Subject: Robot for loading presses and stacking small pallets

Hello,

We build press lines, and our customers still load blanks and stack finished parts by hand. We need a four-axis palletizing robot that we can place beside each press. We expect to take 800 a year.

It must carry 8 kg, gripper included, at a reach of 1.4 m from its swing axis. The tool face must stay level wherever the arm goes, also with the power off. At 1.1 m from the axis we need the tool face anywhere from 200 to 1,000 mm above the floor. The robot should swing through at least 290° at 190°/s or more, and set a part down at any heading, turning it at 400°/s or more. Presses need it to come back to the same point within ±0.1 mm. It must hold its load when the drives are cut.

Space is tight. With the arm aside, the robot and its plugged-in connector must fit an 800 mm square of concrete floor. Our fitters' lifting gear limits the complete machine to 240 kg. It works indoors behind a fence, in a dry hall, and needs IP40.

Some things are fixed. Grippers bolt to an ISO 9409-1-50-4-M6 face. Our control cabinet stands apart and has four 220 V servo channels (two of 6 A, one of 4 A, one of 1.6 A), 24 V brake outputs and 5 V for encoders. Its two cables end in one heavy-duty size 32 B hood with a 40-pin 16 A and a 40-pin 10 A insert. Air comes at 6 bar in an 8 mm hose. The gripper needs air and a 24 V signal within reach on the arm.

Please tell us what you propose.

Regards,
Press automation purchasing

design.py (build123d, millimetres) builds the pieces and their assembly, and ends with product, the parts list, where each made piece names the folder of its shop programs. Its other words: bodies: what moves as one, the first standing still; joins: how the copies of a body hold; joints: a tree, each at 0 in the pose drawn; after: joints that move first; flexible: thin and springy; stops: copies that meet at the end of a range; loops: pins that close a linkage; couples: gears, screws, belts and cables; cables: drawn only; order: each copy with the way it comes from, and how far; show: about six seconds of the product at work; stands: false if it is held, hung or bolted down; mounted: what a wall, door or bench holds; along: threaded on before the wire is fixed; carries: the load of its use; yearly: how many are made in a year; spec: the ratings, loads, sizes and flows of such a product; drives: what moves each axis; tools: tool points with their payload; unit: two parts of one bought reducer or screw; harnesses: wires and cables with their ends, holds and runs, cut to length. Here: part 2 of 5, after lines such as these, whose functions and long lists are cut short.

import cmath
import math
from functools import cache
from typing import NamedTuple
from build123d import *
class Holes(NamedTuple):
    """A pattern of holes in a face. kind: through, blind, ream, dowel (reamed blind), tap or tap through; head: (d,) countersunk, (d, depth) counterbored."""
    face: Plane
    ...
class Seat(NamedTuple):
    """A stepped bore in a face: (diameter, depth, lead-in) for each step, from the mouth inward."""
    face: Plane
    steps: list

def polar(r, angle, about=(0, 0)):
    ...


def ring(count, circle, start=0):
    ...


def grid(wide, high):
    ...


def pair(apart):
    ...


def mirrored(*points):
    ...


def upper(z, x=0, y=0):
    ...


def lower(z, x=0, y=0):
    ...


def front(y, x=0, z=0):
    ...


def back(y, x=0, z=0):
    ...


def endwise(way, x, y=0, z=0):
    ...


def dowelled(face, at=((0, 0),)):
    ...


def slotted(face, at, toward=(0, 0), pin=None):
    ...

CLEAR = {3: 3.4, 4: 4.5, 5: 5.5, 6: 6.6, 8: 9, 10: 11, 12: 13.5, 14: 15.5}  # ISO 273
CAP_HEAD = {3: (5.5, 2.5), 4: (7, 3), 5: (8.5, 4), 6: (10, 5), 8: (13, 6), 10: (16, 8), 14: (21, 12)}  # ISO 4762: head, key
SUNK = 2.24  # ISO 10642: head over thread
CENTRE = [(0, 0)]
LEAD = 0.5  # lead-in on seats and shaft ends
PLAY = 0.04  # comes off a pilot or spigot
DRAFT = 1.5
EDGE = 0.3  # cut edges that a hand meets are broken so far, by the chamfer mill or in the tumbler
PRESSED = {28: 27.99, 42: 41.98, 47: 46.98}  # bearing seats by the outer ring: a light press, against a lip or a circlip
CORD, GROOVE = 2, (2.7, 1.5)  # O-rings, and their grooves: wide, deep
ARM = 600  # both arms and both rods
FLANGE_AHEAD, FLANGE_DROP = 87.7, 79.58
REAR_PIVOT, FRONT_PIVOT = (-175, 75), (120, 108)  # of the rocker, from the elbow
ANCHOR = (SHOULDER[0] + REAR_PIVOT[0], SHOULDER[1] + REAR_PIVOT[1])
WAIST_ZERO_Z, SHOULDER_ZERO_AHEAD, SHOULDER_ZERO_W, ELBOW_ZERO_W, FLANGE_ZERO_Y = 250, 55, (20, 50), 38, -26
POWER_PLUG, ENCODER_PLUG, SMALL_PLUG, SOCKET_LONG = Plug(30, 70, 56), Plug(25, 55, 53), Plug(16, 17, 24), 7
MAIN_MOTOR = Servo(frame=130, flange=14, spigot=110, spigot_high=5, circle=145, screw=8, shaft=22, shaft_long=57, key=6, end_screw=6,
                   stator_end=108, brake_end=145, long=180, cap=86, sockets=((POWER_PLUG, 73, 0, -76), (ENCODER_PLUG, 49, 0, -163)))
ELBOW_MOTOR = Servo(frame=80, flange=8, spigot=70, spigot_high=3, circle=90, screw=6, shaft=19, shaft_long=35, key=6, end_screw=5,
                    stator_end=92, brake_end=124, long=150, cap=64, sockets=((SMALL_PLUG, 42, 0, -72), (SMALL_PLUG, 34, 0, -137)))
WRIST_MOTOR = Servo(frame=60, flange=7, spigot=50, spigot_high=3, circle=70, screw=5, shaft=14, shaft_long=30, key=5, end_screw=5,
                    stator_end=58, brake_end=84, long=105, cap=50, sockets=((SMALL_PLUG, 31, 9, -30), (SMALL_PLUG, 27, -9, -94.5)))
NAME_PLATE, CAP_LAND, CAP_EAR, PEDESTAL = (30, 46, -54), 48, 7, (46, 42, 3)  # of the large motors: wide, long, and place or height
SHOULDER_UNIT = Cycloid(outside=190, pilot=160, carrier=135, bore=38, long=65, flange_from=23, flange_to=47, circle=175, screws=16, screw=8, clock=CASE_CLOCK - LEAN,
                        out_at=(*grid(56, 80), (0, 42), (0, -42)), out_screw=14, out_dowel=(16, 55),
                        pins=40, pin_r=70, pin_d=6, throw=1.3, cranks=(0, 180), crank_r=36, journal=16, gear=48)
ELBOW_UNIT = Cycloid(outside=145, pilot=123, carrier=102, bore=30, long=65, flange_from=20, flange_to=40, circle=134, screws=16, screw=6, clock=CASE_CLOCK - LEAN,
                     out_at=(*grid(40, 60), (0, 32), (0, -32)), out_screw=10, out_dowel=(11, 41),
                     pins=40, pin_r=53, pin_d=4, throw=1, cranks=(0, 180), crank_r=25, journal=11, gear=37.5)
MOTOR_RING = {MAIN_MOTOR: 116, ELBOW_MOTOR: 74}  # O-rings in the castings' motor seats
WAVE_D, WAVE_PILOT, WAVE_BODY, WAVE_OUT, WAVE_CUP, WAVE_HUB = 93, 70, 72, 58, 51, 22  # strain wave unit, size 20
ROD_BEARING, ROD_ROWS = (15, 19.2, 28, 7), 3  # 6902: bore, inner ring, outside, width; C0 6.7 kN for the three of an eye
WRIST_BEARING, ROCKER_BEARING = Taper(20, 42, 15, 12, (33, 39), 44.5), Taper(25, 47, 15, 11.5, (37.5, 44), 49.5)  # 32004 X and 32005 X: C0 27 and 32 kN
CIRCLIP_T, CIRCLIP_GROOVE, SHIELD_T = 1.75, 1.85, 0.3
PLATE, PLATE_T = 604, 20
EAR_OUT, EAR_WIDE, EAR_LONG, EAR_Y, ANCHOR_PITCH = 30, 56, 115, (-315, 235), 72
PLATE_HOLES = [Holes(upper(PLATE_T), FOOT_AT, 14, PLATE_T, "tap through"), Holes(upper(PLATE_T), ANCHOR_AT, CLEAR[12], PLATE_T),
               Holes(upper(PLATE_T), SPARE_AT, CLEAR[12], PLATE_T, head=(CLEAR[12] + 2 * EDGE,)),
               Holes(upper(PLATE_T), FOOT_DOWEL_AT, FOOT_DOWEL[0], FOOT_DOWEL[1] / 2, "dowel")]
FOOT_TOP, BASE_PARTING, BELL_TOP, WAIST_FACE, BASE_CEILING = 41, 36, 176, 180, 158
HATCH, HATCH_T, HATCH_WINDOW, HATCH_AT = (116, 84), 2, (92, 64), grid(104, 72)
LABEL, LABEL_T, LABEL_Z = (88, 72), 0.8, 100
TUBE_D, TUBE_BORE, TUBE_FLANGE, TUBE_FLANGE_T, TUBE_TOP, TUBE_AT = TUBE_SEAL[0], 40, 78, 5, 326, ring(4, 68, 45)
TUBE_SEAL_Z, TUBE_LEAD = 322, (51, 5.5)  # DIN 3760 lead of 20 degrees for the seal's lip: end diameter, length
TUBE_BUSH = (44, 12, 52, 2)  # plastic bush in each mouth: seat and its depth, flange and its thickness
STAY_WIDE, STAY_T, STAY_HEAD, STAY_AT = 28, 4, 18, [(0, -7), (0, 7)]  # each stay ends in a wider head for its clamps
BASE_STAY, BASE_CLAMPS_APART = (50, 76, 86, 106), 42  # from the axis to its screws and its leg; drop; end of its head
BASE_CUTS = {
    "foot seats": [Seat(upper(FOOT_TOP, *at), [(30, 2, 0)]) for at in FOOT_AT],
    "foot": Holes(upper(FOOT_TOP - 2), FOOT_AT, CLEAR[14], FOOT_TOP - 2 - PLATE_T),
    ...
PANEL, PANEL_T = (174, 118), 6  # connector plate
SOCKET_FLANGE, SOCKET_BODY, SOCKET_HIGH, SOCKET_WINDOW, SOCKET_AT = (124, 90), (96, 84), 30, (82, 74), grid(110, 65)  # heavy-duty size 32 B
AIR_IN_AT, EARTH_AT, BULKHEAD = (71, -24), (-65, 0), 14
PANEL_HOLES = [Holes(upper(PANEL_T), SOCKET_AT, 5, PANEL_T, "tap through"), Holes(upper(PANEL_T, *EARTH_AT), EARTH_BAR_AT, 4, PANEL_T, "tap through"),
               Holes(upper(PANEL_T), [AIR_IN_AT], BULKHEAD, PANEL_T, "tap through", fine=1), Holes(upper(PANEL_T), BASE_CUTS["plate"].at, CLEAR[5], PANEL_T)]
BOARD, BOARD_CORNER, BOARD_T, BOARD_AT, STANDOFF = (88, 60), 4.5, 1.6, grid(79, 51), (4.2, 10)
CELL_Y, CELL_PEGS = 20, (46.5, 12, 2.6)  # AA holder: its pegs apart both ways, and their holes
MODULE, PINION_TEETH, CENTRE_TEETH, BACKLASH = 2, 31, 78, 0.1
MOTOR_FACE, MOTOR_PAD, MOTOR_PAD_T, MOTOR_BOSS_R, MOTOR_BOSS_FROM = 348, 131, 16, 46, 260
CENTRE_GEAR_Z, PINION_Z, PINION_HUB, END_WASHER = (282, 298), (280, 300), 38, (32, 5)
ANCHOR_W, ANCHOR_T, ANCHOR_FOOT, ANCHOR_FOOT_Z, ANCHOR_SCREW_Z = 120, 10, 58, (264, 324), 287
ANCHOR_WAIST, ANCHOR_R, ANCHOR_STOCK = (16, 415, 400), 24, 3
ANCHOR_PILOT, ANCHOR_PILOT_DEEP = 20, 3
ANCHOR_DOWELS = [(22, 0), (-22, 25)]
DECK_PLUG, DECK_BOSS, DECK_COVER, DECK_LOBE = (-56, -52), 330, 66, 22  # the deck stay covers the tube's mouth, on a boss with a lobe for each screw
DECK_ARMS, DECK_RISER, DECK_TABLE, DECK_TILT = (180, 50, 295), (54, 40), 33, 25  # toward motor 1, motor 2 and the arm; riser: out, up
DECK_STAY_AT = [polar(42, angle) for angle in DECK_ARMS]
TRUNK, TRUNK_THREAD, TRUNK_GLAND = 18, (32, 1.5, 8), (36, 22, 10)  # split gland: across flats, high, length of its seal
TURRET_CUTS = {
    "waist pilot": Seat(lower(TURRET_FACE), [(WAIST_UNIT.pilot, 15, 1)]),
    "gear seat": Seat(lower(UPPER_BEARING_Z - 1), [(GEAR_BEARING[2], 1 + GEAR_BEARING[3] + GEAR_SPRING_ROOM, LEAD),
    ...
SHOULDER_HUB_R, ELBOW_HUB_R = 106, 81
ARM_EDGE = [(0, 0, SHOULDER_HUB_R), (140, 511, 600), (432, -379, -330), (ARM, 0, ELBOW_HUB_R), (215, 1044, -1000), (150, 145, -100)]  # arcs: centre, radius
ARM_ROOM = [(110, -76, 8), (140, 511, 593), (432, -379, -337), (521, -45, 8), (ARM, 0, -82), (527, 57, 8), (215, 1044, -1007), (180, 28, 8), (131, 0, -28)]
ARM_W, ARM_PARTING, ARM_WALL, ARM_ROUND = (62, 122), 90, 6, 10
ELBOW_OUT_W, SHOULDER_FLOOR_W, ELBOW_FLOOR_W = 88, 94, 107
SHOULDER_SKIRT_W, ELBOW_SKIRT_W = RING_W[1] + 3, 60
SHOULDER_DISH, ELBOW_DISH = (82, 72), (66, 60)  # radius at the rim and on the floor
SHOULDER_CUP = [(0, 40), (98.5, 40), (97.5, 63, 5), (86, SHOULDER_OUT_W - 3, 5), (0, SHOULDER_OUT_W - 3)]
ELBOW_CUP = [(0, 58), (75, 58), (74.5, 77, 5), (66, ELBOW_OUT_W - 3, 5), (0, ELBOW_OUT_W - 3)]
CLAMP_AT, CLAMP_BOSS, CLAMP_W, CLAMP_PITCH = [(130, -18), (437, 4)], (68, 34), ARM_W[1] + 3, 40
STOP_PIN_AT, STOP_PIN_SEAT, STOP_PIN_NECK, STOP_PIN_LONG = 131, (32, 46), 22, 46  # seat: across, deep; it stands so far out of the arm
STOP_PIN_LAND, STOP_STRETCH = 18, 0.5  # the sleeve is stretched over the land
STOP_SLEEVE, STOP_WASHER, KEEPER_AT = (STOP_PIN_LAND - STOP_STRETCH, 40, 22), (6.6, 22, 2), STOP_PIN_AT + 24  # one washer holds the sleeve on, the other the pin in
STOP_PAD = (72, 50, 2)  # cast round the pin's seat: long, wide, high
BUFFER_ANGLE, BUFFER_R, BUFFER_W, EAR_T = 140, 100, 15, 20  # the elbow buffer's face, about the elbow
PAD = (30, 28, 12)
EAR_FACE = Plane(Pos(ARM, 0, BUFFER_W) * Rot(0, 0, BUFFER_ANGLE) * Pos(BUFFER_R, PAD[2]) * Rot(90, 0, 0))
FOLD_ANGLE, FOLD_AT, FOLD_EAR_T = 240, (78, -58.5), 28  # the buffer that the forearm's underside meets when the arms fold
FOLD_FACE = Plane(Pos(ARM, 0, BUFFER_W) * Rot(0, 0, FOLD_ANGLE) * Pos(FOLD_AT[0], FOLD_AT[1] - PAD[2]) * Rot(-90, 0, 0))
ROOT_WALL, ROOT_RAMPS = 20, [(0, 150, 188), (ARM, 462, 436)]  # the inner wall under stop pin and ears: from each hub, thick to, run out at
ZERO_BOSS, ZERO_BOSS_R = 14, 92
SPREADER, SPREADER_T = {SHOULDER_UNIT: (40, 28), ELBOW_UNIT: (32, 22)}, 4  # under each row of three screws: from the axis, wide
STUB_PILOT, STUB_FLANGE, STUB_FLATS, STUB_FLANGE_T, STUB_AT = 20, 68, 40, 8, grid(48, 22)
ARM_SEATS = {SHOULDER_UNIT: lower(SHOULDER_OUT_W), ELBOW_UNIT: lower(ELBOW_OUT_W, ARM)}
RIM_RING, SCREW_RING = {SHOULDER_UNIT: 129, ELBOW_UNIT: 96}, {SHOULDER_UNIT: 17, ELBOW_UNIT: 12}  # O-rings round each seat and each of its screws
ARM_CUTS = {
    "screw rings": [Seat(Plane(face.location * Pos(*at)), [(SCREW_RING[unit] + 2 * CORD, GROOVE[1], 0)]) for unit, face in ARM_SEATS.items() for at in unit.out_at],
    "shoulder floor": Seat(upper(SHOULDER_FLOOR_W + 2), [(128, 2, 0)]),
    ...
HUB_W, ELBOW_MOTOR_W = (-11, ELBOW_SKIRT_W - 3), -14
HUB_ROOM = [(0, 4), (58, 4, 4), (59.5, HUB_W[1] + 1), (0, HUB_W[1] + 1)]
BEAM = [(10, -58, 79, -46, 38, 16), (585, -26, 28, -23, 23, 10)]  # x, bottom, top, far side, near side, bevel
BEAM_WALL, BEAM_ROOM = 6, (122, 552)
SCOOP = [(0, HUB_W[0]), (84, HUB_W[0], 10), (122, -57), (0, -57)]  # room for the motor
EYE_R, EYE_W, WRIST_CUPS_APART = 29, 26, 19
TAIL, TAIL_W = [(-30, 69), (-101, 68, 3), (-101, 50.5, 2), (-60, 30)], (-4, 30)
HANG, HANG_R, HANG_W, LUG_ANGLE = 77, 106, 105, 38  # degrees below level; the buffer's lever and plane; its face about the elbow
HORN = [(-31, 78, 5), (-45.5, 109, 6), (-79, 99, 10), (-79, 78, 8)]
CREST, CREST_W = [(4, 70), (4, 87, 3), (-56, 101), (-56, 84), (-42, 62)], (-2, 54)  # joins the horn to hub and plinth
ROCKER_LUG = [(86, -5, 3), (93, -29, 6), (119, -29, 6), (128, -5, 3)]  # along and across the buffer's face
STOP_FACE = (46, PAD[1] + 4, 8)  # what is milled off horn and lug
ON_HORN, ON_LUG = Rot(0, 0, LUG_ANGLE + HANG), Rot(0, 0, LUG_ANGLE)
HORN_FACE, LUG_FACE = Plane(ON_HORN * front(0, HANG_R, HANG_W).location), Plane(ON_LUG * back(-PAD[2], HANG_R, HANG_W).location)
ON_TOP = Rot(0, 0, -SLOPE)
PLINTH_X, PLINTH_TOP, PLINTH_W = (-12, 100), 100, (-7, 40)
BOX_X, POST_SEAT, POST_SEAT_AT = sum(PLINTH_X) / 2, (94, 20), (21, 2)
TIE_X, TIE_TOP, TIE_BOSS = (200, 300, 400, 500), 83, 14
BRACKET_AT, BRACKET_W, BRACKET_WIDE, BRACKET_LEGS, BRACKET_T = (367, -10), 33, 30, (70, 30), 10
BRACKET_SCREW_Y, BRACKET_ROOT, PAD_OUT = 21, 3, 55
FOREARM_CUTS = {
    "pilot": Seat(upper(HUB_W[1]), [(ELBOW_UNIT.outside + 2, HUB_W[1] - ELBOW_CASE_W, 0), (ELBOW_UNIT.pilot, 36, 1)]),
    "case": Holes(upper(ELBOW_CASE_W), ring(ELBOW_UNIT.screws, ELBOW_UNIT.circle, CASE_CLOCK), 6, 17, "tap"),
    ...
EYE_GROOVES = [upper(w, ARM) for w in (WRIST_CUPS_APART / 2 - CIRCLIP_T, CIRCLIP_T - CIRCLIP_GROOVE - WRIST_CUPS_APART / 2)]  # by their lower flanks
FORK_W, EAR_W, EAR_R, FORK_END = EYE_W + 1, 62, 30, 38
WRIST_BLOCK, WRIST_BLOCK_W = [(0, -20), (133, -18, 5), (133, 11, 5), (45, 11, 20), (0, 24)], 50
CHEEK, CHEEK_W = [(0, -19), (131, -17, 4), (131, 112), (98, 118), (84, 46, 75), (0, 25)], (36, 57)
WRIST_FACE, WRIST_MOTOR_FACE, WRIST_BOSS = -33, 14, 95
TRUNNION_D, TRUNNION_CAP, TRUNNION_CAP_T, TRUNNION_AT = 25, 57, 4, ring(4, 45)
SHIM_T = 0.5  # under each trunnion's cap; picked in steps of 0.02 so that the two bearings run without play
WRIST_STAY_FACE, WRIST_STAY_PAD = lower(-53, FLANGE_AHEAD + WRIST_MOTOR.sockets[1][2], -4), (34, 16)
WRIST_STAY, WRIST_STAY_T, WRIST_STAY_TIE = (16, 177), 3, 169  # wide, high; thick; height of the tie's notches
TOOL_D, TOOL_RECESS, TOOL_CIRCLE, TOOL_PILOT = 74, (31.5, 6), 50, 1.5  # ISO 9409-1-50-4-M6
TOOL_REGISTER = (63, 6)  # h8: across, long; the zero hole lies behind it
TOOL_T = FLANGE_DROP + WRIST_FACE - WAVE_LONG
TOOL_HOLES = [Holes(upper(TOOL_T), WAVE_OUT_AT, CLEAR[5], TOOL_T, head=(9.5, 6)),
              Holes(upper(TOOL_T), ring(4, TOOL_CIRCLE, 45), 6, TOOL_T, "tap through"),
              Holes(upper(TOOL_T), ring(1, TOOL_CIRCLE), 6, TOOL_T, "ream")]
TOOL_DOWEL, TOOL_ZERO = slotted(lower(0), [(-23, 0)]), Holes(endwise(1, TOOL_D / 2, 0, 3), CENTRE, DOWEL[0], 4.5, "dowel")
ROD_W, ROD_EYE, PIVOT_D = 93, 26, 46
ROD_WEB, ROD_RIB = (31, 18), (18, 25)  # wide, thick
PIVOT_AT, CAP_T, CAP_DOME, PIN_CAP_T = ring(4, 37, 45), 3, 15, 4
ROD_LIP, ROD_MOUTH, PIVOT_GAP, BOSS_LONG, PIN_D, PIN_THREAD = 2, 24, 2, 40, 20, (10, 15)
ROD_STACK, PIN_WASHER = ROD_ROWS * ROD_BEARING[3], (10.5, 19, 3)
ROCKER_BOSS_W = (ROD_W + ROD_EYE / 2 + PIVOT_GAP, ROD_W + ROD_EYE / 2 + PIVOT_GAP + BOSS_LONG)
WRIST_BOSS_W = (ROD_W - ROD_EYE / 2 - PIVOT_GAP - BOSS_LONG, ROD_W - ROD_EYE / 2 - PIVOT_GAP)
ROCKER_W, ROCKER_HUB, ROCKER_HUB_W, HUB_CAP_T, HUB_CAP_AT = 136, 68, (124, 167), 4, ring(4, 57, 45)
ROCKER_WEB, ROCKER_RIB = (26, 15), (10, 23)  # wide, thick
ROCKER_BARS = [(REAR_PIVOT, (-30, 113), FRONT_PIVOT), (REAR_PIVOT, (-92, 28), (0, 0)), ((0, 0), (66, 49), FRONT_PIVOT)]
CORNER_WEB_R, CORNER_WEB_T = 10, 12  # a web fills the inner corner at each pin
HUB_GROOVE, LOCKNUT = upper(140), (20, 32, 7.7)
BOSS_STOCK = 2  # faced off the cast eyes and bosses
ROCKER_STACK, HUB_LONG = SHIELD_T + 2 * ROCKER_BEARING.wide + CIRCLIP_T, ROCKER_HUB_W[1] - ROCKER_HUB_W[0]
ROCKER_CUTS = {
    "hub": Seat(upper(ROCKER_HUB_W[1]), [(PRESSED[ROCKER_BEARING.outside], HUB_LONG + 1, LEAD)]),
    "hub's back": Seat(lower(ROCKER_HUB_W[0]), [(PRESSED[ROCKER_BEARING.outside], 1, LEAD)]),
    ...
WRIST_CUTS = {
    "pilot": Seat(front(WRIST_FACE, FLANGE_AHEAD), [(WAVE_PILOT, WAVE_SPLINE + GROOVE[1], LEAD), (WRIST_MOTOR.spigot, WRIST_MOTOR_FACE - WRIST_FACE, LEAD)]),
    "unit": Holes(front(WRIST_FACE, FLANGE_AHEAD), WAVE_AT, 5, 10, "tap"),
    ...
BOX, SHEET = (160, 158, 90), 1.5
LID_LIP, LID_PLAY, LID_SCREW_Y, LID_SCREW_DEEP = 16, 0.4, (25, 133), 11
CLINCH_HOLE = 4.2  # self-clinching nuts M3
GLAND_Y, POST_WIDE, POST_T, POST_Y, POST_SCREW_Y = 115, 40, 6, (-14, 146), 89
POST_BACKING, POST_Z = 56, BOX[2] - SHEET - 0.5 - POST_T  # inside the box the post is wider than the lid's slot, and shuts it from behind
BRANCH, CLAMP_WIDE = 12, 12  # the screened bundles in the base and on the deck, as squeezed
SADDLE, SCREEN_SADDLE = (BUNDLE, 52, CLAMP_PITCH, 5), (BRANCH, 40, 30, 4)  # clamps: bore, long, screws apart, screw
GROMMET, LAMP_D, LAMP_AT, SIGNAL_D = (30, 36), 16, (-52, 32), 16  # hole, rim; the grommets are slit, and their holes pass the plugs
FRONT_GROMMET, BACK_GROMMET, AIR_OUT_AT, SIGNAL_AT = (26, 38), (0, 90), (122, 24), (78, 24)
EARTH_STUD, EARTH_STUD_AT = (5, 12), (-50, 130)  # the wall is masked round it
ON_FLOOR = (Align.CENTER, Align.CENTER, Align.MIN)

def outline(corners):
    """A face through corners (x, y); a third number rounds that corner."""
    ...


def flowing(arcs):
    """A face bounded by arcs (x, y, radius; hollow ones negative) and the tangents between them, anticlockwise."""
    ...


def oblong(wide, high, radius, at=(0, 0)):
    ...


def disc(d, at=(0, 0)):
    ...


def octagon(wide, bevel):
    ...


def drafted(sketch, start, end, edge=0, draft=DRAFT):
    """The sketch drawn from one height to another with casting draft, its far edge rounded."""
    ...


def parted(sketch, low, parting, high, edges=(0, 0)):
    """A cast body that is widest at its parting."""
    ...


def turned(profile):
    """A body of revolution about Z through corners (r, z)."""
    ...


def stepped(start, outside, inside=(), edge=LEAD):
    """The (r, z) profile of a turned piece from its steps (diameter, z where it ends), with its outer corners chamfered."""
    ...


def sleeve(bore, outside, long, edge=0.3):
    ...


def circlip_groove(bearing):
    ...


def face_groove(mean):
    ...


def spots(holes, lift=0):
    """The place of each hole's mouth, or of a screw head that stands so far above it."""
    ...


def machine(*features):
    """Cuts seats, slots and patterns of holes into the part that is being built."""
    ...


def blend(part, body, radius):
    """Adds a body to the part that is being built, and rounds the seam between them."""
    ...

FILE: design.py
@cache
def lower_arm_casting(stock=0):
    """Waisted box beam between two dished hubs, whose skirts cover the reducers."""
    with BuildPart() as arm:
        add(parted(flowing(ARM_EDGE), ARM_W[0], ARM_PARTING, ARM_W[1], (5, ARM_ROUND)))
        for x, hub, skirt, (rim, floor), floor_w, cup in ((0, SHOULDER_HUB_R, SHOULDER_SKIRT_W, SHOULDER_DISH, SHOULDER_FLOOR_W, SHOULDER_CUP),
                                                          (ARM, ELBOW_HUB_R, ELBOW_SKIRT_W, ELBOW_DISH, ELBOW_FLOOR_W, ELBOW_CUP)):
            add(drafted(disc(2 * hub - 1, (x, 0)), ARM_PARTING, skirt, 2))
            dish = [(0, floor_w + 2), (floor, floor_w + 2, 5), (rim, ARM_W[1] - 0.5, 4), (rim + 6, ARM_W[1] + 1), (0, ARM_W[1] + 1)]
            add(Pos(x, 0) * turned(dish), mode=Mode.SUBTRACT)
            add(Pos(x, 0) * turned(cup), mode=Mode.SUBTRACT)
        for at in CLAMP_AT:
            blend(arm, drafted(oblong(CLAMP_BOSS[1], CLAMP_BOSS[0], 16, at), ARM_W[1] - 1, CLAMP_W + stock, draft=20), 3)
        # pad for the shoulder's stop pin, the ears that carry the elbow's two buffers, and the boss for its setting pin
        add(drafted(oblong(*STOP_PAD[:2], 6, (STOP_PIN_AT + 4, 0)), ARM_W[0] + 0.5, ARM_W[0] - STOP_PAD[2], draft=20))
        ear = oblong(PAD[0], EAR_T + 3, 3, (BUFFER_R, PAD[2] + (EAR_T - 3) / 2))
        blend(arm, Pos(ARM, 0) * Rot(0, 0, BUFFER_ANGLE) * drafted(ear, ARM_W[0] + 4, BUFFER_W - PAD[1] / 2), 3)
        ear = oblong(PAD[0], FOLD_EAR_T + 3, 3, (FOLD_AT[0], FOLD_AT[1] - PAD[2] - (FOLD_EAR_T - 3) / 2))
        blend(arm, Pos(ARM, 0) * Rot(0, 0, FOLD_ANGLE) * drafted(ear, ARM_W[0] + 4, BUFFER_W - PAD[1] / 2), 3)
        blend(arm, drafted(oblong(ZERO_BOSS, ZERO_BOSS, 3, (ARM - ZERO_BOSS_R, 0)), ARM_W[0] + 1, ELBOW_ZERO_W - ZERO_BOSS / 2), 2)
    return arm.part


@cache
def lower_arm_room():
    """The hollow between the hubs"""
    with BuildPart() as room:
        extrude(upper(ARM_W[0] + ARM_WALL) * flowing(ARM_ROOM), ARM_W[1] - ARM_W[0] - 2 * ARM_WALL)
        fillet(room.edges().filter_by(Plane.XY), 5)
        thin, thick = ARM_W[0] + ARM_WALL - 1, ARM_W[0] + ROOT_WALL
        for hub, knee, toe in ROOT_RAMPS:
            extrude(Plane.XZ * outline([(hub, thin), (toe, thin), (knee, thick, 15), (hub, thick)]), SHOULDER_HUB_R, both=True, mode=Mode.SUBTRACT)
    return room.part


def make_lower_arm():
    with BuildPart() as arm:
        add(lower_arm_casting())
        add(lower_arm_room(), mode=Mode.SUBTRACT)
        with Locations(EAR_FACE, FOLD_FACE):
            Box(PAD[0] + 4, PAD[1] + 4, 5, align=ON_FLOOR, mode=Mode.SUBTRACT)
        machine(*ARM_CUTS.values())
        add([face * face_groove(RIM_RING[unit] + CORD) for unit, face in ARM_SEATS.items()], mode=Mode.SUBTRACT)
    return arm.part


def beam_section(x, wall=0):
    """The forearm across at x: a bevelled box, drafted both ways from the middle plane."""
    share = (x - BEAM[0][0]) / (BEAM[1][0] - BEAM[0][0])
    _, bottom, top, far, near, bevel = (a + (b - a) * share for a, b in zip(*BEAM))
    bottom, top, far, near, bevel = bottom + wall, top - wall, far + wall, near - wall, bevel - wall / 2
    corners = []
    for side, way in ((near, 1), (far, -1)):
        lean, shoulder = abs(side) * math.tan(math.radians(DRAFT)), side - way * bevel * 0.7
        half = [(bottom + lean, shoulder, 4), (bottom + bevel, side, 6), (top - bevel, side, 6), (top - lean, shoulder, 4)]
        corners += [(bottom if way > 0 else top, 0), *half[::way]]
    return Plane.YZ.offset(x) * outline(corners)


def horn_casting():
    with BuildPart() as horn:
        add(parted(outline(HORN), CREST_W[0], 0, HANG_W + PAD[1] / 2, (0, 1.5)))
        add(parted(outline(CREST), CREST_W[0], 0, CREST_W[1]))
        fillet(horn.edges(Select.NEW).filter_by_position(Axis.Z, CREST_W[1] - 0.1, CREST_W[1] + 0.1), 4)
    return horn.part


@cache
def forearm_casting(stock=0):
    """Tapered box beam from the elbow drive's housing to the wrist eye."""
    with BuildPart() as arm:
        loft([beam_section(row[0]) for row in BEAM], ruled=True)
        blend(arm, Rot(0, 0, 180) * parted(disc(2 * ELBOW_HUB_R + 1), SCOOP[-1][1] + 1, 0, HUB_W[1], (0, 1)), 8)
        add(Rot(0, 0, 180) * turned(SCOOP), mode=Mode.SUBTRACT)
        fillet(arm.edges(Select.NEW), 3)
        plinth = oblong(PLINTH_X[1] - PLINTH_X[0], 50 + stock, 4, (BOX_X, PLINTH_TOP - 23 + stock / 2))
        add(ON_TOP * parted(plinth, PLINTH_W[0], 0, PLINTH_W[1] + 2))
        blend(arm, drafted(octagon(ELBOW_MOTOR.frame + 4, 6), HUB_W[0] + 1, ELBOW_MOTOR_W - stock), 2)
        blend(arm, parted(outline(TAIL), TAIL_W[0], 0, TAIL_W[1]), 2)
        add(horn_casting())
        add(parted(disc(2 * EYE_R + 1, (ARM, 0)), -EYE_W - stock, 0, EYE_W + stock))
        for x in TIE_X:
            blend(arm, ON_TOP * parted(oblong(TIE_BOSS, 10, 1, (x, TIE_TOP - 3)), -TIE_BOSS / 2, 0, TIE_BOSS / 2), 2)
        pad = oblong(BRACKET_WIDE + 6, BRACKET_LEGS[1] + 4, 4, (BRACKET_AT[0], BRACKET_AT[1] + BRACKET_LEGS[1] / 2))
        blend(arm, drafted(pad, BRACKET_W - 7, BRACKET_W + stock), 2)
        add(turned(HUB_ROOM), mode=Mode.SUBTRACT)
    return arm.part


@cache
def forearm_room():
    with BuildPart() as room:
        loft([beam_section(x, BEAM_WALL) for x in BEAM_ROOM], ruled=True)
    return room.part


def mill_stop_face(face):
    with Locations(face):
        Box(*STOP_FACE, align=ON_FLOOR, mode=Mode.SUBTRACT)


def make_forearm():
    with BuildPart() as arm:
        add(forearm_casting())
        add(forearm_room(), mode=Mode.SUBTRACT)
        # milled seats of the box, its post and the tie mounts
        with Locations(FOREARM_CUTS["box"].face):
            Box(BOX[0], BOX[2], 5, align=ON_FLOOR, mode=Mode.SUBTRACT)
        with BuildSketch(FOREARM_CUTS["post"].face), Locations(POST_SEAT_AT):
            SlotCenterToCenter(*POST_SEAT)
        extrude(amount=5, mode=Mode.SUBTRACT)
        with Locations(*spots(FOREARM_CUTS["ties"])):
            Box(20, 20, 5, align=ON_FLOOR, mode=Mode.SUBTRACT)
        machine(*FOREARM_CUTS.values())
        add(FOREARM_CUTS["spigot"].face * face_groove(MOTOR_RING[ELBOW_MOTOR] + CORD), mode=Mode.SUBTRACT)
        add([face * circlip_groove(WRIST_BEARING) for face in EYE_GROOVES], mode=Mode.SUBTRACT)
        mill_stop_face(HORN_FACE)
    return arm.part


@cache
def wrist_casting(stock=0):
    """Fork and motor table, with a tall cheek that takes the upper rod."""
    with BuildPart() as wrist:
        add(parted(outline(WRIST_BLOCK), -WRIST_BLOCK_W, 0, WRIST_BLOCK_W, (3, 3)))
        add(drafted(outline(CHEEK), *CHEEK_W, 3))
        blend(wrist, Rot(0, 0, 180) * parted(disc(2 * EAR_R), -EAR_W - stock, 0, EAR_W + stock), 4)
        add(drafted(disc(PIVOT_D + 2, FRONT_PIVOT), CHEEK_W[0], WRIST_BOSS_W[1] + stock))
        extrude(front(WRIST_FACE - stock, FLANGE_AHEAD) * disc(WRIST_BOSS), WRIST_FACE - stock + 10)
        extrude(back(WRIST_MOTOR_FACE + stock, FLANGE_AHEAD) * octagon(WRIST_MOTOR.frame + 4, 4), -6 - stock)
        # pad for the cable stay
        add(drafted(oblong(*WRIST_STAY_PAD, 3, tuple(WRIST_STAY_FACE.origin)[:2]), 1 - WRIST_BLOCK_W, WRIST_STAY_FACE.origin.Z - stock))
    return wrist.part


def fork_gap(stock=0):
    with BuildPart() as gap:
        extrude(Plane.XZ * oblong(4 * FORK_END, 2 * (FORK_W - stock), 11, (-FORK_END - stock, 0)), EAR_R + 1, both=True)
    return gap.part


def make_wrist_housing():
    with BuildPart() as wrist:
        add(wrist_casting())
        add(fork_gap(), mode=Mode.SUBTRACT)
        machine(*WRIST_CUTS.values())
    return wrist.part


def ribbed_section(web, rib, flat_back=False):
    """A flat bar with a rib along each face, or filled out to the rib's height behind; it is drafted from its middle."""
    (wide, thick), (narrow, high), lean = web, rib, math.tan(math.radians(2 * DRAFT))
    r = (high - thick) / 4 - 0.05
    ribbed = [((wide - lean * thick) / 2, thick / 2, 2.5), (narrow / 2, thick / 2, r), ((narrow - lean * (high - thick)) / 2, high / 2, r)]
    corners = []
    for side, quarter in ((1, ribbed), (-1, [((wide - lean * high) / 2, high / 2, 2.5)] if flat_back else ribbed)):
        corners += [(side * x, side * y, *r) for x, y, *r in ((wide / 2, 0, 30), *quarter, *((-x, y, r) for x, y, r in quarter[::-1]))]
    return outline(corners)


def rocker_web():
    """A thin frame that lies within the bars, but for the window's rounded corners."""
    with BuildSketch() as triangle:
        with BuildLine():
            for points in ROCKER_BARS:
                ThreePointArc(*points)
        make_face()
    with BuildSketch() as window:
        offset(triangle.sketch, 1.5 - ROCKER_WEB[0] / 2)
        for at in (REAR_PIVOT, FRONT_PIVOT):
            fillet(window.vertices().sort_by_distance((*at, 0))[0], CORNER_WEB_R)
    with BuildPart() as web:
        extrude(upper(ROCKER_W) * triangle.sketch, CORNER_WEB_T / 2, both=True)
        for side in (-1, 1):
            extrude(upper(ROCKER_W) * window.sketch, CORNER_WEB_T / 2, (0, 0, side), taper=-2 * DRAFT, mode=Mode.SUBTRACT)
    return web.part


def rocker_bar(points):
    middle = Edge.make_three_point_arc(*((x, y, ROCKER_W) for x, y in points))
    with BuildPart() as bar:
        sweep(Plane(middle @ 0, Vector(0, 0, 1).cross(middle % 0), middle % 0) * ribbed_section(ROCKER_WEB, ROCKER_RIB, flat_back=True), middle)
    return bar.part


ROCKER_BOSSES = [((0, 0), -90, ROCKER_HUB, ROCKER_HUB_W), (REAR_PIVOT, 180, PIVOT_D, ROCKER_BOSS_W), (FRONT_PIVOT, 0, PIVOT_D, ROCKER_BOSS_W)]


def face_boss(at, d, low, high):
    """Takes the stock off both ends of a cast boss."""
    for face in (upper(high, *at), lower(low, *at)):
        extrude(face * disc(d + 7), 2 * BOSS_STOCK, mode=Mode.SUBTRACT)


@cache
def rocker_casting():
    """Open triangle of three curved, ribbed bars, with a lug for the forearm's buffer behind the front one."""
    with BuildPart() as rocker:
        for at, outward, d, (low, high) in ROCKER_BOSSES:
            add(Pos(*at) * Rot(0, 0, outward) * parted(disc(d + 1), low - BOSS_STOCK, ROCKER_W, high + BOSS_STOCK))
        blend(rocker, [rocker_bar(points) for points in ROCKER_BARS], 2)
        add(rocker_web())
        add(ON_LUG * parted(outline(ROCKER_LUG), HANG_W - PAD[1] / 2, ROCKER_W, ROCKER_W + 4.5, (1.5, 2)))
    return rocker.part


def make_rocker():
    with BuildPart() as rocker:
        add(rocker_casting())
        for at, _, d, ends in ROCKER_BOSSES:
            face_boss(at, d, *ends)
        mill_stop_face(LUG_FACE)
        machine(*ROCKER_CUTS.values())
        add(HUB_GROOVE * circlip_groove(ROCKER_BEARING), mode=Mode.SUBTRACT)
    return rocker.part


@cache
def rod_casting():
    """Ribbed bar with an eye at each end; both rods come from one pattern."""
    with BuildPart() as rod:
        extrude(Plane.YZ * ribbed_section(ROD_WEB, ROD_RIB), ARM)
        eye = Rot(0, 0, 90) * parted(disc(PIVOT_D + 1), -ROD_EYE / 2 - BOSS_STOCK, 0, ROD_EYE / 2 + BOSS_STOCK)
        blend(rod, [eye, Pos(ARM, 0) * eye], 2)
    return rod.part


@cache
def faced_rod():
    with BuildPart() as rod:
        add(rod_casting())
        for x in (0, ARM):
            face_boss((x, 0), PIVOT_D, -ROD_EYE / 2, ROD_EYE / 2)
    return rod.part


def rod_eye(face):
    """Bearing seat with a lip at its floor, and the threads for its cap."""
    return [Seat(face, [(PRESSED[ROD_BEARING[2]], ROD_EYE - ROD_LIP, LEAD), (ROD_MOUTH, ROD_EYE, 0)]), Holes(face, PIVOT_AT, 3, 9, "tap")]


def make_rear_rod():
    with BuildPart() as rod:
        add(faced_rod())
        machine(rod_eye(upper(ROD_EYE / 2)), rod_eye(upper(ROD_EYE / 2, ARM)))
    return rod.part


def make_upper_rod():
    with BuildPart() as rod:
        add(faced_rod())
        machine(rod_eye(lower(-ROD_EYE / 2)), rod_eye(upper(ROD_EYE / 2, ARM)))
    return rod.part


# ================================================================ turned pieces
def pin_profile(shoulder, head):
    """A rod pin from its threaded tip: thread, relief and journal up to the shoulder, then the steps of its head."""
    size, long = PIN_THREAD
    end = shoulder - ROD_STACK + 0.5
    return stepped(end - long, [(size, end - 3), (size - 2.2, end), (ROD_BEARING[0] - JOURNAL_PLAY, shoulder), (19, shoulder + ROD_LIP + PIVOT_GAP), *head])


def tube_profile():
    """The cable tube: flange, seal land with its lead, and a seat for a bush at each end."""
    top, (seat, deep, *_), (end, lead), land = TUBE_TOP - BASE_CEILING, TUBE_BUSH, TUBE_LEAD, (TUBE_D - PLAY) / 2
    profile = stepped(-TUBE_FLANGE_T, [(TUBE_FLANGE, 0), (2 * land, top)], [(seat, deep - TUBE_FLANGE_T), (TUBE_BORE, top - deep), (seat, top)])
    corner = profile.index((land, top - LEAD))
    return profile[:corner] + [(land, top - lead), (end / 2, top)] + profile[corner + 2:]


def stop_pin_profile():
    """Seat, neck with a bevel at its root, and the land for the sleeve; z = 0 is the arm's face."""
    (seat, deep), neck = STOP_PIN_SEAT, STOP_PIN_NECK / 2
    profile = stepped(-deep, [(seat - PLAY, 0), (2 * neck, STOP_PIN_LONG - STOP_SLEEVE[2]), (STOP_PIN_LAND, STOP_PIN_LONG)])
    root = profile.index((neck, 0))
    return profile[:root] + [(neck + 1.5, 0), (neck, 3)] + profile[root + 1:]


JOURNAL_PLAY = 0.01
ANCHOR_PIN_T = ANCHOR_W - ROCKER_BOSS_W[0]
STUB_SHOULDER = HUB_GROOVE.origin.Z - ROCKER_BEARING.wide - SHIELD_T - ELBOW_FLOOR_W
STUB_END = STUB_SHOULDER + ROCKER_STACK
TRUNNION_SHOULDER = WRIST_CUPS_APART / 2 + WRIST_BEARING.wide + SHIELD_T - EAR_W - SHIM_T
PINION_LONG, PINION_FACE = MOTOR_FACE - MAIN_MOTOR.collar - PINION_Z[0], PINION_Z[1] - PINION_Z[0]
KEYWAY = MAIN_MOTOR.shaft / 2 + 2.8  # DIN 6885

PROFILES = {
    "pivot pin": pin_profile(-BOSS_LONG - PIVOT_GAP - ROD_LIP, [(PIN_D - PLAY / 2, 0), (PIVOT_D, PIN_CAP_T)]),
    "anchor pin": pin_profile(-ANCHOR_PIN_T - PIVOT_GAP - ROD_LIP, [(PIVOT_D, 0), (ANCHOR_PILOT - PLAY / 2, ANCHOR_PILOT_DEEP - 0.5)]),
    "stub shaft": stepped(-5, [(STUB_PILOT - PLAY / 2, 0), (STUB_FLANGE, STUB_FLANGE_T), (31, STUB_SHOULDER), (ROCKER_BEARING.bore - JOURNAL_PLAY, STUB_END - 1),
                               (LOCKNUT[0] - 1.6, STUB_END + 1), (LOCKNUT[0], STUB_END + 9.5)]),
    "trunnion": stepped(TRUNNION_SHOULDER - WRIST_BEARING.wide, [(WRIST_BEARING.bore - JOURNAL_PLAY, TRUNNION_SHOULDER), (TRUNNION_D - PLAY / 2, 0), (TRUNNION_CAP, TRUNNION_CAP_T)]),
    "rod cap": stepped(ROD_LIP + ROD_STACK - ROD_EYE, [(ROD_BEARING[2] - 0.1, 0), (PIVOT_D, CAP_T), (28, CAP_DOME)], [(ROD_MOUTH, CAP_DOME - 2), (0, CAP_DOME)]),
    "hub cap": stepped(-8, [(ROCKER_BEARING.outside - 0.1, 0), (ROCKER_HUB, HUB_CAP_T)], [(LOCKNUT[1] + 9, 1.5), (0, HUB_CAP_T)]),
    "stop pin": stop_pin_profile(),
    "stop sleeve": sleeve(*STOP_SLEEVE),
    "cable tube": tube_profile(),
    "tool flange": stepped(-TOOL_PILOT, [(TOOL_D, TOOL_T - TOOL_REGISTER[1]), (TOOL_REGISTER[0] - PLAY / 2, TOOL_T)], [(WAVE_OUT, 0), (20, TOOL_T - TOOL_RECESS[1]), (TOOL_RECESS[0], TOOL_T)]),
    "pin washer": sleeve(*PIN_WASHER),
    "end washer": sleeve(CLEAR[6], *END_WASHER),
    "pinion": stepped(0, [(PINION_HUB, PINION_LONG - PINION_FACE), (MODULE * (PINION_TEETH + 2), PINION_LONG)], [(MAIN_MOTOR.shaft, PINION_LONG)]),
}


def sunk(face, at, size, thick):
    return Holes(face, at, CLEAR[size], thick, head=(SUNK * size,))


DRILLED = {
    "pivot pin": [sunk(upper(PIN_CAP_T), PIVOT_AT, 3, PIN_CAP_T)],
    "anchor pin": [Holes(upper(0), ring(4, 36), 4, ANCHOR_PIN_T, "tap through")],
    "stub shaft": [Holes(upper(STUB_FLANGE_T), STUB_AT, CLEAR[6], STUB_FLANGE_T)],
    "trunnion": [sunk(upper(TRUNNION_CAP_T), TRUNNION_AT, 4, TRUNNION_CAP_T), Holes(upper(TRUNNION_CAP_T), CENTRE, 6, 18, "tap", (11, 6.5))],  # with a puller thread
    "stop pin": [Holes(upper(STOP_PIN_LONG), CENTRE, 6, 12, "tap")],
    "rod cap": [sunk(upper(CAP_T), PIVOT_AT, 3, CAP_T)],
    "hub cap": [sunk(upper(HUB_CAP_T), HUB_CAP_AT, 4, HUB_CAP_T)],
    "cable tube": [Holes(lower(-TUBE_FLANGE_T), TUBE_AT, CLEAR[4], TUBE_FLANGE_T)],
    "tool flange": [*TOOL_HOLES, TOOL_DOWEL, TOOL_ZERO],
    "end washer": [sunk(upper(END_WASHER[1]), CENTRE, 6, END_WASHER[1])],
}


@cache
def lathe_piece(name):
    with BuildPart() as piece:
        revolve(Plane.XZ * outline(PROFILES[name]), Axis.Z)
        if name in DRILLED:
            machine(DRILLED[name])
    return piece.part


def make_pivot_pin():
    return lathe_piece("pivot pin")


def make_anchor_pin():
    return lathe_piece("anchor pin")


def make_trunnion():
    return lathe_piece("trunnion")


def make_rod_cap():
    return lathe_piece("rod cap")


def make_hub_cap():
    return lathe_piece("hub cap")


def make_stop_pin():
    return lathe_piece("stop pin")


def make_stop_sleeve():
    return lathe_piece("stop sleeve")


def make_cable_tube():
    return lathe_piece("cable tube")


def make_tool_flange():
    return lathe_piece("tool flange")


def make_end_washer():
    return lathe_piece("end washer")


def make_pin_washer():
    return lathe_piece("pin washer")


def make_stub_shaft():
    """Carries the rocker; its flange has flats to lie between the elbow's screws."""
    with BuildPart() as shaft:
        add(lathe_piece("stub shaft"))
        Box(2 * STUB_FLANGE, STUB_FLATS, 4 * STUB_END, mode=Mode.INTERSECT)
    return shaft.part


def gear_outline(teeth):
    """Involute teeth of 20 degrees, the first on +X."""
    pitch, pressure = MODULE * teeth / 2, math.radians(20)
    base, root, tip = pitch * math.cos(pressure), pitch - 1.25 * MODULE, pitch + MODULE

    def half(r):
        lean = math.acos(min(base / r, 1))
        return math.degrees((math.pi * MODULE / 2 - BACKLASH) / (2 * pitch) + math.tan(pressure) - pressure - math.tan(lean) + lean)
    radii, step = (root, pitch, tip), 360 / teeth
    with BuildLine() as tooth:
        for side in (-1, 1):
            ThreePointArc(*(polar(r, side * half(r)) for r in radii))
        ThreePointArc(*(polar(tip, k * half(tip)) for k in (-1, 0, 1)))
        Line(polar(root, half(root)), polar(root, step - half(root)))
    with BuildSketch() as sketch:
        make_face([edge.rotate(Axis.Z, k * step) for k in range(teeth) for edge in tooth.edges()])
    return sketch.sketch


def make_waist_pinion():
    with BuildPart() as pinion:
        revolve(Plane.XZ * outline(PROFILES["pinion"]), Axis.Z)
        with BuildSketch(upper(PINION_LONG)):
            Circle(MODULE * PINION_TEETH)
            add(gear_outline(PINION_TEETH), mode=Mode.SUBTRACT)
        extrude(amount=-PINION_FACE, mode=Mode.SUBTRACT)
        Box(KEYWAY, MAIN_MOTOR.key, PINION_LONG, align=(Align.MIN, Align.CENTER, Align.MIN), mode=Mode.SUBTRACT)
    return pinion.part


# ================================================================ plate and sheet
def floor_plate_outline():
    """Square plate with four ears for the floor anchors."""
    with BuildSketch() as sketch:
        RectangleRounded(PLATE, PLATE, 4)
        with Locations(*[(s * (PLATE / 2 + EAR_OUT - EAR_WIDE / 2), y) for s in (-1, 1) for y in EAR_Y]):
            RectangleRounded(EAR_WIDE, EAR_LONG, 4)
    return sketch.sketch


def make_floor_plate():
    with BuildPart() as plate:
        extrude(floor_plate_outline(), PLATE_T)
        chamfer(plate.edges().group_by(Axis.Z)[-1], EDGE)
        machine(PLATE_HOLES)
    return plate.part


ANCHOR_CUTS = {"foot": Holes(upper(ANCHOR_T, 0, ANCHOR_SCREW_Z - ANCHOR[1]), TURRET_CUTS["anchor"].at, CLEAR[8], ANCHOR_T, head=(15, 5)),
               "pin": sunk(upper(ANCHOR_T), DRILLED["anchor pin"][0].at, 4, ANCHOR_T),
               "dowel": dowelled(lower(0, 0, ANCHOR_SCREW_Z - ANCHOR[1]), mirrored(ANCHOR_DOWELS[0])),
               "dowel slot": slotted(lower(0, 0, ANCHOR_SCREW_Z - ANCHOR[1]), mirrored(ANCHOR_DOWELS[1]), *mirrored(ANCHOR_DOWELS[0])),
               "pilot": Seat(lower(0), [(ANCHOR_PILOT, ANCHOR_PILOT_DEEP, LEAD)])}


def anchor_outline():
    """Waisted post with a round head about the rod's pivot."""
    (bottom, hip), (waist, waist_z, waist_r) = ANCHOR_FOOT_Z, ANCHOR_WAIST
    side = [(ANCHOR_FOOT / 2, bottom, 2), (ANCHOR_FOOT / 2, hip, 60), (waist, waist_z, waist_r), (ANCHOR_R - 1, ANCHOR[1])]
    with BuildSketch() as sketch:
        add(outline([(s * x, z - ANCHOR[1], *r) for s in (1, -1) for x, z, *r in side[::s]]))
        Circle(ANCHOR_R)
    return sketch.sketch


def make_anchor_plate():
    with BuildPart() as plate:
        extrude(anchor_outline(), ANCHOR_T)
        machine(*ANCHOR_CUTS.values())
    return plate.part


def pierced(sketch, *patterns):
    """The sketch with patterns of round holes, (places, diameter) each."""
    with BuildSketch() as result:
        add(sketch)
        for places, d in patterns:
            with Locations(*places):
                Circle(d / 2, mode=Mode.SUBTRACT)
    return result.sketch


def panel_outline():
    with BuildSketch() as sketch:
        RectangleRounded(*PANEL, 5)
        RectangleRounded(*SOCKET_WINDOW, 3, mode=Mode.SUBTRACT)
    return sketch.sketch


def make_connector_plate():
    with BuildPart() as plate:
        extrude(panel_outline(), PANEL_T)
        machine(PANEL_HOLES)
    return plate.part


def make_battery_hatch():
    with BuildPart() as hatch:
        extrude(pierced(oblong(*HATCH, 6.5), (HATCH_AT, CLEAR[4]), (BOARD_AT, STANDOFF[0])), HATCH_T)
    return hatch.part


def make_battery_board():
    with BuildPart() as board:
        extrude(pierced(oblong(*BOARD, BOARD_CORNER), (BOARD_AT, 3.2), ([(x, CELL_Y - y) for x, y in grid(*CELL_PEGS[:2])[::2]], CELL_PEGS[2])), BOARD_T)
    return board.part


def make_rating_plate():
    with BuildPart() as plate:
        extrude(pierced(oblong(*LABEL, 2), (BASE_CUTS["label"].at, CLEAR[3])), LABEL_T)
    return plate.part


def spreader_outline(unit):
    """Spreads the load of a row of three reducer screws over the aluminium."""
    (out, wide), row = SPREADER[unit], [at for at in unit.out_at if at[1] > 0]
    with BuildSketch() as sketch:
        with Locations((0, out)):
            SlotCenterToCenter(2 * row[0][0], wide)
    return pierced(sketch.sketch, (row, CLEAR[unit.out_screw]))


@cache
def make_shoulder_spreader():
    with BuildPart() as plate:
        extrude(spreader_outline(SHOULDER_UNIT), SPREADER_T)
    return plate.part


@cache
def make_elbow_spreader():
    with BuildPart() as plate:
        extrude(spreader_outline(ELBOW_UNIT), SPREADER_T)
    return plate.part


def shim_outline():
    return pierced(disc(TRUNNION_CAP - 1), (CENTRE, TRUNNION_D + 1), (TRUNNION_AT, CLEAR[4]))


@cache
def make_wrist_shim():
    with BuildPart() as shim:
        extrude(shim_outline(), SHIM_T)
    return shim.part


def wrist_stay_outline():
    """A post on a foot, notched for the tie that holds the wrist motor's leads."""
    (foot, low), (wide, high) = WRIST_STAY_PAD, WRIST_STAY
    notch = [(wide / 2 - deep, WRIST_STAY_TIE + y) for deep, y in ((0, -3), (2, -3), (2, 3), (0, 3))]
    side = [(foot / 2, -low / 2, 3), (foot / 2, low / 2, 6), (wide / 2, foot, 20), *notch, (wide / 2, high, 4)]
    return pierced(outline([(s * x, *rest) for s in (1, -1) for x, *rest in side[::s]]), (WRIST_CUTS["stay"].at, CLEAR[5]))


def make_wrist_stay():
    with BuildPart() as stay:
        extrude(wrist_stay_outline(), WRIST_STAY_T)
    return stay.part


def folded(path, thick):
    """The section of a strip that is folded along its middle line; the inner radius is one thickness."""
    points = [complex(*p) for p in path]
    ways = [(b - a) / abs(b - a) for a, b in zip(points, points[1:])]
    corners = []
    for side in (1, -1):
        edge = []
        for point, before, after in zip(points, [0] + ways, ways + [0]):
            corner = point + side * 0.5j * thick * (before + after) / (1 + (before * after.conjugate()).real)
            radius = [thick if side * (after / before).imag > 0 else 2 * thick] if before and after else []
            edge.append((corner.real, corner.imag, *radius))
        corners += edge[::side]
    return outline(corners)


BASE_STAY_PATH = [(8 - BASE_STAY[0], -STAY_T / 2), (-BASE_STAY[1], -STAY_T / 2), (-BASE_STAY[1], -BASE_STAY[2]), (-BASE_STAY[3], -BASE_STAY[2])]
DECK_STAY_PATH = [(DECK_COVER / 2 - 8, STAY_T / 2), (DECK_RISER[0], STAY_T / 2), DECK_RISER, polar(DECK_TABLE, -DECK_TILT, DECK_RISER)]
# The faces on which the clamps sit, with X along the cables.
BASE_HEAD = lower(-BASE_STAY[2] - STAY_T / 2, STAY_HEAD / 2 - BASE_STAY[3])
BASE_TABLES = [Plane(BASE_HEAD.location * Pos(0, side * BASE_CLAMPS_APART / 2)) for side in (1, -1)]
DECK_TABLES = [Plane(Rot(0, 0, angle) * Pos(DECK_RISER[0], 0, DECK_RISER[1]) * Rot(0, DECK_TILT, 0) * Pos(DECK_TABLE - STAY_HEAD / 2, 0, STAY_T / 2)) for angle in DECK_ARMS]
BASE_HEAD_WIDE, DECK_SADDLES = BASE_CLAMPS_APART + SCREEN_SADDLE[1], (SCREEN_SADDLE, SCREEN_SADDLE, SADDLE)


def clamp_threads(face, clamp):
    *_, apart, screw = clamp
    return Holes(face, [(0, y) for y, _ in pair(apart)], screw, STAY_T, "tap through")


BASE_STAY_HOLES = [*(clamp_threads(face, SCREEN_SADDLE) for face in BASE_TABLES), Holes(upper(0, -BASE_STAY[0]), STAY_AT, CLEAR[5], STAY_T)]
DECK_STAY_HOLES = [*map(clamp_threads, DECK_TABLES, DECK_SADDLES), Holes(lower(0), mirrored(*DECK_STAY_AT), CLEAR[5], STAY_T),
                   Holes(lower(0), CENTRE, TRUNK_THREAD[0], STAY_T, "tap through", fine=TRUNK_THREAD[1])]


def make_base_stay():
    """Holds power and signal bundles apart below the waist, and bonds their screens to the base."""
    with BuildPart() as stay:
        extrude(Plane.XZ * folded(BASE_STAY_PATH, STAY_T), STAY_WIDE / 2, both=True)
        extrude(BASE_HEAD * oblong(STAY_HEAD, BASE_HEAD_WIDE, 3), -STAY_T)
        machine(BASE_STAY_HOLES)
    return stay.part


def make_deck_stay():
    """Covers the waist tube and carries the trunk's gland; each of its three arms has a table on which a branch's jackets are clamped."""
    with BuildPart() as stay:
        extrude(disc(DECK_COVER), STAY_T)
        for angle, table, (_, long, *_) in zip(DECK_ARMS, DECK_TABLES, DECK_SADDLES):
            extrude(Rot(0, 0, angle) * (Plane.XZ * folded(DECK_STAY_PATH, STAY_T)), STAY_WIDE / 2, both=True)
            extrude(table * oblong(STAY_HEAD, long, 3), -STAY_T)
        machine(DECK_STAY_HOLES)
    return stay.part


@cache
def saddle(bore, long, apart, screw):
    with BuildPart() as clamp:
        with BuildSketch(Plane.YZ):
            with Locations((0, bore / 2)):
                Circle(bore / 2 + SHEET)
                Circle(bore / 2, mode=Mode.SUBTRACT)
                Rectangle(long, bore, align=(Align.CENTER, Align.MAX), mode=Mode.SUBTRACT)
            for s in (-1, 1):
                leg = s * (bore + SHEET) / 2
                add(folded([(s * long / 2, SHEET / 2), (leg, SHEET / 2), (leg, bore / 2)], SHEET))
        extrude(amount=CLAMP_WIDE / 2, both=True)
        machine(Holes(upper(SHEET), [(0, y) for y, _ in pair(apart)], CLEAR[screw], SHEET))
    return clamp.part


def make_saddle_clamp():
    return saddle(*SADDLE)


def make_screen_clamp():
    return saddle(*SCREEN_SADDLE)


def box_wall(side, at=(0, 0)):
    """A place on the front (1) or rear (-1) wall of the elbow box."""
    return Plane((side * BOX[0] / 2, *at), (0, 1, 0), (side, 0, 0))


BOX_FLOOR_AT = [(x, POST_Z - PLINTH_W[1] + FOREARM_CUTS["box"].face.origin.Z + z) for x, z in FOREARM_CUTS["box"].at]
LID_SCREW_AT = [(y, BOX[2] - LID_SCREW_DEEP) for y in LID_SCREW_Y]
BOX_WALL_HOLES = {1: [(FRONT_GROMMET, GROMMET[0]), (AIR_OUT_AT, BULKHEAD + 0.3), (SIGNAL_AT, SIGNAL_D + 0.3), *((at, CLEAR[3]) for at in LID_SCREW_AT)],
                  -1: [(at, CLEAR[3]) for at in LID_SCREW_AT]}
BOX_BEND, BOX_RELIEF, BOX_SEAM = 2 * SHEET, 3 * SHEET, 0.2
POST_NOTCH = (POST_WIDE + 2 * LID_PLAY, BOX[2] - POST_Z + LID_PLAY)  # in the floor: wide, deep
LID = [size - 2 * (SHEET + LID_PLAY) for size in BOX[:2]]


def box_wall_outline(long, short):
    """A wall above its bend: it ends a little short of the corner, with a relief at its root."""
    root, edge = long / 2 - BOX_RELIEF, long / 2 - short
    side = [(root, BOX_BEND), (root, BOX_RELIEF), (edge, BOX_RELIEF), (edge, BOX[2])]
    return [(s * x, z) for s in (1, -1) for x, z in side[::s]]


def make_elbow_box():
    """Folded tray; its four corner seams are welded and dressed, and are drawn open"""
    wide, high, deep = BOX
    with BuildPart() as box:
        for turn, across, along, short in ((0, wide, high, 0), (90, high, wide, SHEET + BOX_SEAM)):
            middle, wall = Pos(0, high / 2) * Rot(0, 0, turn), (across - SHEET) / 2
            trough = folded([(-wall, BOX_RELIEF), (-wall, SHEET / 2), (wall, SHEET / 2), (wall, BOX_RELIEF)], SHEET)
            extrude(middle * (Plane.XZ * trough), along / 2 - BOX_RELIEF, both=True)
            for side in (-1, 1):
                extrude(middle * (Plane.YZ.offset(side * wall) * outline(box_wall_outline(along, short))), SHEET / 2, both=True)
        extrude(front(0, 0, BOX[2]) * outline(grid(POST_NOTCH[0], 2 * POST_NOTCH[1])), -SHEET, mode=Mode.SUBTRACT)
        machine(Holes(front(0), BOX_FLOOR_AT, CLEAR[5], SHEET), Holes(upper(SHEET), [LAMP_AT], LAMP_D + 0.3, SHEET),
                Holes(upper(SHEET), [BACK_GROMMET], GROMMET[0], SHEET), Holes(upper(SHEET), [EARTH_STUD_AT], EARTH_STUD[0], SHEET),
                [Holes(box_wall(side, at), CENTRE, d, SHEET) for side, holes in BOX_WALL_HOLES.items() for at, d in holes])
    return box.part


def lid_slot():
    """Lets the lid come off round the gland."""
    with BuildSketch() as sketch:
        SlotCenterToCenter(2 * GLAND_Y + 6, POST_WIDE + 3, rotation=90)
    return sketch.sketch


LID_HOLES = [Holes(box_wall(side, at).offset(-SHEET - LID_PLAY), CENTRE, CLINCH_HOLE, SHEET) for side in (-1, 1) for at in LID_SCREW_AT]


def make_box_lid():
    wall, face = (LID[0] - SHEET) / 2, BOX[2] - SHEET / 2
    with BuildPart() as lid:
        section = folded([(-wall, BOX[2] - LID_LIP), (-wall, face), (wall, face), (wall, BOX[2] - LID_LIP)], SHEET)
        extrude(front(BOX[1] / 2) * section, LID[1] / 2, both=True)
        extrude(lid_slot(), BOX[2], mode=Mode.SUBTRACT)
        machine(LID_HOLES)
    return lid.part


POST_AT = [(x, y) for y in (POST_Y[0] / 2, POST_SCREW_Y) for x, _ in FOREARM_CUTS["post"].at]
POST_HOLES = Holes(upper(POST_T), POST_AT, CLEAR[4], POST_T)


def post_outline():
    """A tang through the box's floor, and the backing with its hole for the gland."""
    (bottom, top), shoulder = POST_Y, SHEET + LID_PLAY
    side = [(POST_WIDE / 2, bottom, 2), (POST_WIDE / 2, shoulder), (POST_BACKING / 2, shoulder, 1), (POST_BACKING / 2, top, 24)]
    return pierced(outline([(s * x, *rest) for s in (1, -1) for x, *rest in side[::s]]), ([(0, GLAND_Y)], POST_WIDE + 0.6))


def make_gland_post():
    with BuildPart() as post:
        extrude(post_outline(), POST_T)
        machine(POST_HOLES)
    return post.part


BRACKET_HOLES = [Holes(upper(BRACKET_T, 0, BRACKET_SCREW_Y), FOREARM_CUTS["bracket"].at, CLEAR[5], BRACKET_T), Holes(back(BRACKET_T, 0, PAD_OUT), CENTRE, 4, BRACKET_T, "tap through")]
PAD_HOLE = Holes(upper(PAD[2]), CENTRE, CLEAR[4], PAD[2], head=(8, 7))


def make_buffer_bracket():
    (out, up), t = BRACKET_LEGS, BRACKET_T
    with BuildPart() as bracket:
        extrude(Plane.YZ * outline([(0, 0), (up, 0), (up, t), (t, t, BRACKET_ROOT), (t, out), (0, out)]), BRACKET_WIDE / 2, both=True)
        machine(BRACKET_HOLES)
    return bracket.part


@cache
def make_buffer_pad():
    with BuildPart() as pad:
        Box(*PAD, align=ON_FLOOR)
        fillet(pad.edges().filter_by(Axis.Y), 1)
        machine(PAD_HOLE)
    return pad.part


# ================================================================ bought: servo motors (flange face at z = 0, shaft along +Z, sockets toward +X)
def motor_journal(motor):
    return motor.shaft + 3


def motor_room(motor):
    return round(0.8 * motor.frame)


@cache
def motor_section(motor):
    """Extruded frame with cooling grooves, and a channel at each corner for its screw."""
    notch = motor.frame / 2 - polar(motor.circle / 2, 45)[0] + CAP_HEAD[motor.screw][0] / 2 + 1.5
    with BuildSketch() as sketch:
        Rectangle(motor.frame, motor.frame)
        with Locations(*grid(motor.frame, motor.frame)):
            RectangleRounded(2 * notch, 2 * notch, motor.screw, mode=Mode.SUBTRACT)
        with Locations(*grid(motor.frame, 0.46 * motor.frame), *grid(0.46 * motor.frame, motor.frame)):
            Rectangle(3, 3, mode=Mode.SUBTRACT)
    return sketch.sketch


def motor_socket(motor, which):
    """The face on which a plug sits; its X is the way that the cable leaves."""
    return Plane(motor.sockets[which][1:], (0, 0, 1 if motor is MAIN_MOTOR else -1), (1, 0, 0))


def add_socket(motor, which):
    face, plug = motor_socket(motor, which), motor.sockets[which][0]
    extrude(face * oblong(plug.d + 3, plug.d + 3, 2), -0.3 * plug.d)
    extrude(face * disc(plug.d - 4), SOCKET_LONG)
    if motor is MAIN_MOTOR:
        add_heads(face, grid(plug.d - 3, plug.d - 3), 4.5, 2)


def add_heads(face, places, d, high, sunk=False):
    """Heads of a bought unit's own screws, on a face or in counterbores."""
    if sunk:
        machine(Holes(face, places, d + 1.5, high))
    with BuildPart() as head:
        add(turned(stepped(0, [(d, high)], edge=0.3)))
        add_hexagon(d / 2, high, -high / 2, Mode.SUBTRACT)
    add([face.location * Pos(x, y, -high * sunk) * head.part for x, y in places])


@cache
def make_motor_housing(motor):
    with BuildPart() as housing:
        extrude(motor_section(motor), -motor.stator_end)
        extrude(octagon(motor.frame, motor.frame / 10 - 1), -motor.flange)
        add(turned(stepped(-1, [(motor.spigot - PLAY, motor.spigot_high)])))
        add_socket(motor, 0)
        if motor is MAIN_MOTOR:
            extrude(endwise(1, motor.frame / 2, 0, motor.sockets[0][3] - 5) * oblong(*PEDESTAL[:2], 4), PEDESTAL[2])
            extrude(front(-motor.frame / 2, 0, NAME_PLATE[2]) * oblong(*NAME_PLATE[:2], 2), 0.3)
        machine(Seat(lower(-motor.stator_end), [(motor_room(motor), motor.stator_end - motor.flange, 0), (2 * motor_journal(motor), motor.stator_end, 0),
                                                (motor_journal(motor) + 0.2, motor.stator_end + motor.spigot_high, 0)]),
                Holes(upper(0), ring(4, motor.circle, 45), CLEAR[motor.screw], motor.flange))
    return housing.part


@cache
def make_motor_stator(motor):
    """Laminated core with its end windings."""
    room, low, high = motor_room(motor), 2 - motor.stator_end, -motor.flange - 2
    return turned(stepped(low, [(room - 5, low + motor.flange), (room, high - motor.flange), (room - 5, high)], [(motor.frame / 2 + 1, high)], 1))


@cache
def make_motor_bearing(motor):
    return turned(sleeve(motor_journal(motor) + PLAY, 2 * motor_journal(motor), motor.flange))


@cache
def make_motor_brake(motor):
    """Rear end shield with the spring-applied brake: a slot for the friction disc, and the coil's pocket behind it."""
    long = motor.brake_end - motor.stator_end
    with BuildPart() as brake:
        extrude(upper(-motor.stator_end) * motor_section(motor), -long)
        machine(Seat(upper(-motor.stator_end), [(2 * motor_journal(motor), motor.flange, 0), (motor_journal(motor) + 4, motor.flange + 3, 0),
                                                (motor_room(motor) - 4, motor.flange + 7.4, 0), (motor_journal(motor) + 1, long, 0)]))
        add(Pos(0, 0, -motor.brake_end) * turned(sleeve(0.5 * motor.cap, 0.8 * motor.cap, long - motor.flange - 11, 0)), mode=Mode.SUBTRACT)
        if motor is MAIN_MOTOR:
            add_heads(lower(-motor.brake_end), grid(motor.frame - 20, motor.frame / 2), 8.5, 5, sunk=True)
    return brake.part


@cache
def make_motor_encoder(motor):
    with BuildPart() as cap:
        extrude(upper(-motor.brake_end) * octagon(motor.cap, round(motor.cap / 7)), motor.brake_end - motor.long)
        chamfer(cap.faces().sort_by(Axis.Z)[0].edges(), 1)
        add_socket(motor, 1)
        machine(Seat(upper(-motor.brake_end), [(0.6 * motor.cap, 12, 0)]))
        if motor is MAIN_MOTOR:
            # a channel at each corner leaves an ear for the screw, and the end has a sunk land
            ears, screws = lower(-motor.brake_end - CAP_EAR), grid(motor.cap - 18, motor.cap - 18)
            for at in grid(motor.cap, motor.cap):
                extrude(ears * oblong(27, 27, 4.5, at), motor.long - motor.brake_end, mode=Mode.SUBTRACT)
            add_heads(ears, screws, 7, 4)
            extrude(lower(-motor.long) * oblong(CAP_LAND, CAP_LAND, 3), -0.5, mode=Mode.SUBTRACT)
        else:
            add_heads(lower(-motor.long), grid(0.7 * motor.cap, 0.7 * motor.cap), 5.5, 3, sunk=True)
    return cap.part
